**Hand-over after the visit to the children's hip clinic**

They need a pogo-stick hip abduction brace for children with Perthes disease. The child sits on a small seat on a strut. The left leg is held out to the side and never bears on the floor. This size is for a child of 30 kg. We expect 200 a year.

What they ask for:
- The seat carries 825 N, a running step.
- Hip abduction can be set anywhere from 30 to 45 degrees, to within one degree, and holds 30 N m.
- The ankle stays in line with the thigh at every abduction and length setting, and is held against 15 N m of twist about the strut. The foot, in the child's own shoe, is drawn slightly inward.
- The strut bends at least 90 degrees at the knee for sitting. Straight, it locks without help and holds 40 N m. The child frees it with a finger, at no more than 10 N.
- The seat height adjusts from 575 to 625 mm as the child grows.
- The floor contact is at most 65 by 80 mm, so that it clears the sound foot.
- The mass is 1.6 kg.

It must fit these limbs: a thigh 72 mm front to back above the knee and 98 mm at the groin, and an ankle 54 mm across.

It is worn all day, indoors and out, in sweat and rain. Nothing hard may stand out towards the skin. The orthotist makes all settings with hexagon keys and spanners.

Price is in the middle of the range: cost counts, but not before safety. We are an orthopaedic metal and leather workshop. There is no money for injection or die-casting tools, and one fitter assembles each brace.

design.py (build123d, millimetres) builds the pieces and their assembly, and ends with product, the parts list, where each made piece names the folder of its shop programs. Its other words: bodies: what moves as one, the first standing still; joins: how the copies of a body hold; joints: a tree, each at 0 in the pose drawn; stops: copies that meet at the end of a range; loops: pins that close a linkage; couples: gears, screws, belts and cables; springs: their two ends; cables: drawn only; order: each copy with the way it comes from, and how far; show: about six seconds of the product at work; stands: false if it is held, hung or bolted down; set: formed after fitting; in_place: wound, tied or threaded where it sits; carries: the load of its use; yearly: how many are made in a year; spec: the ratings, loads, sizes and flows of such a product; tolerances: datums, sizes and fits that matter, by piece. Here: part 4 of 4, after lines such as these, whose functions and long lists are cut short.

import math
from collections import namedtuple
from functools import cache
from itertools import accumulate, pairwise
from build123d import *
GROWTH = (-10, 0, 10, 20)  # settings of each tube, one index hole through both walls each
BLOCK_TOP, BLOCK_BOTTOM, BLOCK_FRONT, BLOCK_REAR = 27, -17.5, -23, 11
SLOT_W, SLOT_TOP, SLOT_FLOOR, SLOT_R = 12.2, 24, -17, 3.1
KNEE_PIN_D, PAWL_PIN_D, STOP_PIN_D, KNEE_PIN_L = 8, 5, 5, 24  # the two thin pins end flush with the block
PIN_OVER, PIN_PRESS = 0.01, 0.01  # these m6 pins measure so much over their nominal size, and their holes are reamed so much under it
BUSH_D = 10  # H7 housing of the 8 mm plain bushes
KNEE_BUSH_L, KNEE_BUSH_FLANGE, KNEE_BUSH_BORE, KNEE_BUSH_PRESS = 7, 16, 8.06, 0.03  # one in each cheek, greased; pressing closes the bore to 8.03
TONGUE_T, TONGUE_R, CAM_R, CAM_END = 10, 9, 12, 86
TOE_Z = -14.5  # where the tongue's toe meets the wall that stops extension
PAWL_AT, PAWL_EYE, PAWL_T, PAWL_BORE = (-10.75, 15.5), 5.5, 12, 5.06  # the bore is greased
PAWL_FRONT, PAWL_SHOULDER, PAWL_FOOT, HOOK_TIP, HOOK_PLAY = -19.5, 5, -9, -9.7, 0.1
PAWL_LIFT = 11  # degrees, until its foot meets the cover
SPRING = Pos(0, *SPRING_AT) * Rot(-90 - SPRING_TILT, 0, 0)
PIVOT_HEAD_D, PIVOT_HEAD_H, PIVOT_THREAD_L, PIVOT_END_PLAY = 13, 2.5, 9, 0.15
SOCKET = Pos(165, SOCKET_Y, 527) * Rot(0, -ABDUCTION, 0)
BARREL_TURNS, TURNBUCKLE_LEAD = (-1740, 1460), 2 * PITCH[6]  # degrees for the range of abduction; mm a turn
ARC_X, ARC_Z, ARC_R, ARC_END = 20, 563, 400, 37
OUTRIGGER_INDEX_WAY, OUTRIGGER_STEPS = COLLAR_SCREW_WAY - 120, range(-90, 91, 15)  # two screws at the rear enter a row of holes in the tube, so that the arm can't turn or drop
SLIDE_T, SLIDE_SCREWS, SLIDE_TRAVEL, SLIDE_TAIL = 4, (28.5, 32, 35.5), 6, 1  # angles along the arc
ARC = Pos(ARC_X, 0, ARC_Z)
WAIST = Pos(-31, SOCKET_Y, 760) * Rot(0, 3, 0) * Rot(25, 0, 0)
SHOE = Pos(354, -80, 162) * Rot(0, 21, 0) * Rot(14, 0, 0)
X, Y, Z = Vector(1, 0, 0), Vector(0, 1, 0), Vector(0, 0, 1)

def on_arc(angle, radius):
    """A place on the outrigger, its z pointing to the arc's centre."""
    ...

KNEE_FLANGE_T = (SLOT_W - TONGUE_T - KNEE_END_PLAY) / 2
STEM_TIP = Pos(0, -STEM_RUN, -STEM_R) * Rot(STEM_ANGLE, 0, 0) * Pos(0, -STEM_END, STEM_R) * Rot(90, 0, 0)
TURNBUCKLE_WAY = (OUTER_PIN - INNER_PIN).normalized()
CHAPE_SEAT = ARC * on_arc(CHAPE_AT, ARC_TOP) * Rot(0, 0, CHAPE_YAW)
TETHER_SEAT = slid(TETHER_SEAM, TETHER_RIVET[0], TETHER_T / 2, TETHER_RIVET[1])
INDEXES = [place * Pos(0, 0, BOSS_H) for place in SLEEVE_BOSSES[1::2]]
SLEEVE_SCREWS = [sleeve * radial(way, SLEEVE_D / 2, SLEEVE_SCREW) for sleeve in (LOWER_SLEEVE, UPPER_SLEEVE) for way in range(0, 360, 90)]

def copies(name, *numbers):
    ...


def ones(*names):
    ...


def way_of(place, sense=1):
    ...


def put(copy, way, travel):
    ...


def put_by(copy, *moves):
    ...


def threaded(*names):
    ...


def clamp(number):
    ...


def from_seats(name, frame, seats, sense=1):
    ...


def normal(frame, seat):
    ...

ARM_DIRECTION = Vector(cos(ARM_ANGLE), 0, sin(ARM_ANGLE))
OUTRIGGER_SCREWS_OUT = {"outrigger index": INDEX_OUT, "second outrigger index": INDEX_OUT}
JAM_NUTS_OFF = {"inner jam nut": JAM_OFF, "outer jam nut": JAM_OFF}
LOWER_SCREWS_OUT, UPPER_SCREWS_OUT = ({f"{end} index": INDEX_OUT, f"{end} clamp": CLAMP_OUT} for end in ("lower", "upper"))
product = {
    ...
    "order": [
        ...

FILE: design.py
        {"group": "turnbuckle", "steps": [
            {"put": ["Turnbuckle barrel-1"]},
            {"group": "inner eye", "steps": [{"put": ["Inner eye-1"]}, put("Jam nut-1", TURNBUCKLE_WAY, 25)]}, put("@inner eye", -TURNBUCKLE_WAY, 25),
            {"group": "outer eye", "steps": [{"put": ["Outer eye-1"]}, put("Left-hand jam nut-1", -TURNBUCKLE_WAY, 25)]}, put("@outer eye", TURNBUCKLE_WAY, 25)]},
        {"group": "knee", "steps": [
            {"put": ["Knee block-1"]}, put("@upper sleeve", Z, 20), put("Cover dowel-1", -Y, 8), put("Pawl-1", Y, 30), put("Pawl pin-1", X, 30),
            *(put_by(f"Knee bush-{n}", X * way * (KNEE_BUSH_L - 1), Y * 25) for n, way in ((1, 1), (2, -1))),
            {"group": "tongue", "steps": [{"put": ["Knee tongue-1"]}, put("@lower sleeve", -Z, 20)]}, put("@tongue", Y, 35), put("Knee pin-1", X, 30), put("Stop pin-1", X, 30), put_by("Lock spring-1", Plane(SPRING).z_dir * -1, -Y * 12),
            put("Knee cover-1", -Y, 10), put("Cover screw, thread lock-1", -Y, 10), put("Lock stem-1", -Y, 20), put("Release knob-1", way_of(STEM_TIP), 10),
            *from_seats("Sleeve screw, thread lock", Pos(), SLEEVE_SCREWS)]},
        {"group": "belt", "steps": [
            {"put": ones("Hip plate", "Belt loop")}, *threaded("@waist belt"), put("Hip pad-1", way_of(WAIST), 70)]},
        {"group": "tether", "steps": [
            {"put": ["Shoe ring-1"]}, *threaded("@shoe loop"), put("Tether-1", normal(SHOE, TETHER_SEAT), 10)]},
        {"group": "dowelled collar", "steps": [{"put": ["@foot collar"]}, {"put": copies("Foot dowel", 1, 2), "from": [0, 0, -1], "travel": 10}]},
        {"put": ["Foot plate-1"]}, put("Sole-1", -Z, 20), put("@dowelled collar", Z, 12), put("Foot screw, thread lock-1", -Z, 25),
        put("Lower tube-1", Z, 30), clamp(1), clamp(2),
        put("@outrigger", Z, 180), clamp(6), clamp(7), clamp(3),
        put("@knee", Z, 50), put("Index screw, thread lock-1", way_of(INDEXES[0]), 14), clamp(4),
        put("Upper tube-1", Z, 50), put("Index screw, thread lock-2", way_of(INDEXES[1]), 14), clamp(5),
        put("@head", Z, 25), clamp(8), clamp(9),
        put("@socket", ARM_DIRECTION, 40), put("Pivot pin-1", -Y, 16), put("Pivot pin-2", Y, 16),

        *(put_by(f"{name}-{n}", Y * way * (PIVOT_THREAD_L + 1.5), Vector(30, 0, -26)) for n, way in ((1, 1), (2, -1)) for name in ("Thrust washer", "Pivot washer", "Lock nut M5", "Nut cap M5")),
        {"group": "flap", "steps": [{"put": ["Seat flap-1"]}, put("Brim pad-1", -Z, 5)]}, put_by("@flap", Z * 8, -X * 60),
        *(put(copy, -Y, 8) for copy in copies("Eye bush", 1, 2)), put("@turnbuckle", -Y, 10),
        put("Eye screw, thread lock-1", -Y, 14), put("Ear spacer-1", -Plane(SOCKET).z_dir, 35), put("Ear screw-1", -Y, 18), put_by("Ear post-1", Y * 12, Plane(SOCKET).z_dir * -40),
        put("@cuff", Z, 20), *from_seats("Slide screw", ARC, [on_arc(angle, ARC_R) for angle in SLIDE_SCREWS]),
        {"group": "chape", "steps": [{"put": ["Buckle-1"]}, *threaded("Chape")]}, put("@chape", way_of(CHAPE_SEAT), 10), put("Chape screw, thread lock-1", way_of(CHAPE_SEAT), 14),
        *threaded("@tether"), *from_seats("Tether rivet", SHOE, [TETHER_SEAT]), *threaded("@front hanger", "@rear hanger"), put("@belt", -X, 20),
    ],
    "show": [
        {"move": {"knee lock": PAWL_LIFT}, "seconds": 0.5}, {"move": {"knee": 90}, "seconds": 1.2}, {"move": {"knee": 0}, "seconds": 1.2}, {"move": {"knee lock": 0}, "seconds": 0.3},
        {"move": {**JAM_NUTS_OFF, **LOWER_SCREWS_OUT, **UPPER_SCREWS_OUT, **OUTRIGGER_SCREWS_OUT, "knee": 0}, "seconds": 0.6},
        {"move": {"turnbuckle": BARREL_TURNS[0] + 20, "knee": 0}, "seconds": 1},
        {"move": {"turnbuckle": BARREL_TURNS[1] - 20, "cuff slide": SLIDE_TRAVEL, "outrigger.slide": OUTRIGGER_STEPS[-1], "knee": 0}, "seconds": 1.4},
        {"move": {"lower length": GROWTH[-1], "upper length": GROWTH[-1], "knee": 0}, "seconds": 0.6},
    ],
    "tolerances": {  # the hook's play and the tongue's end play have to outlast these faces
        "Knee bush": {"datums": [[KNEE_BUSH_FLANGE / 2 - 1, 0, KNEE_FLANGE_T], [KNEE_BUSH_BORE / 2, 0, KNEE_BUSH_L / 2]], "features": [{"at": [KNEE_BUSH_FLANGE / 2 - 1, 0, 0], "place": 0.03}]},
        "Knee block": {"datums": [[10, BLOCK_FRONT, 15], [10, BUSH_D / 2, 0]], "features": [{"at": [0, SLOT_FLOOR, TOE_Z], "place": 0.04}]},
        "Knee tongue": {"datums": [[TONGUE_T / 2, 0, -10], [0, (KNEE_PIN_D - PIN_PRESS) / 2, 0]], "features": [{"at": [0, HOOK_TIP - 1.5, 0], "place": 0.02}, {"at": [4, SLOT_FLOOR, TOE_Z], "place": 0.04}]},
        "Pawl": {"datums": [[PAWL_T / 2, -15, 0], [0, PAWL_AT[0] + PAWL_BORE / 2, PAWL_AT[1]]], "features": [{"at": [0, HOOK_TIP - 1.5, -HOOK_PLAY], "place": 0.02}]},
    },
    "stands": False,  # it is worn
    "carries": [{"on": ["Seat flap-1"], "newtons": 825}],  # 2.8 times a child of 30 kg
    "spec": {
        "grams": 1600,
        "loads": [{"joint": "knee", "newton_metres": 40}, {"joint": "abduction", "newton_metres": 30}, {"joint": "outrigger.turn", "newton_metres": 15}],
    },
}
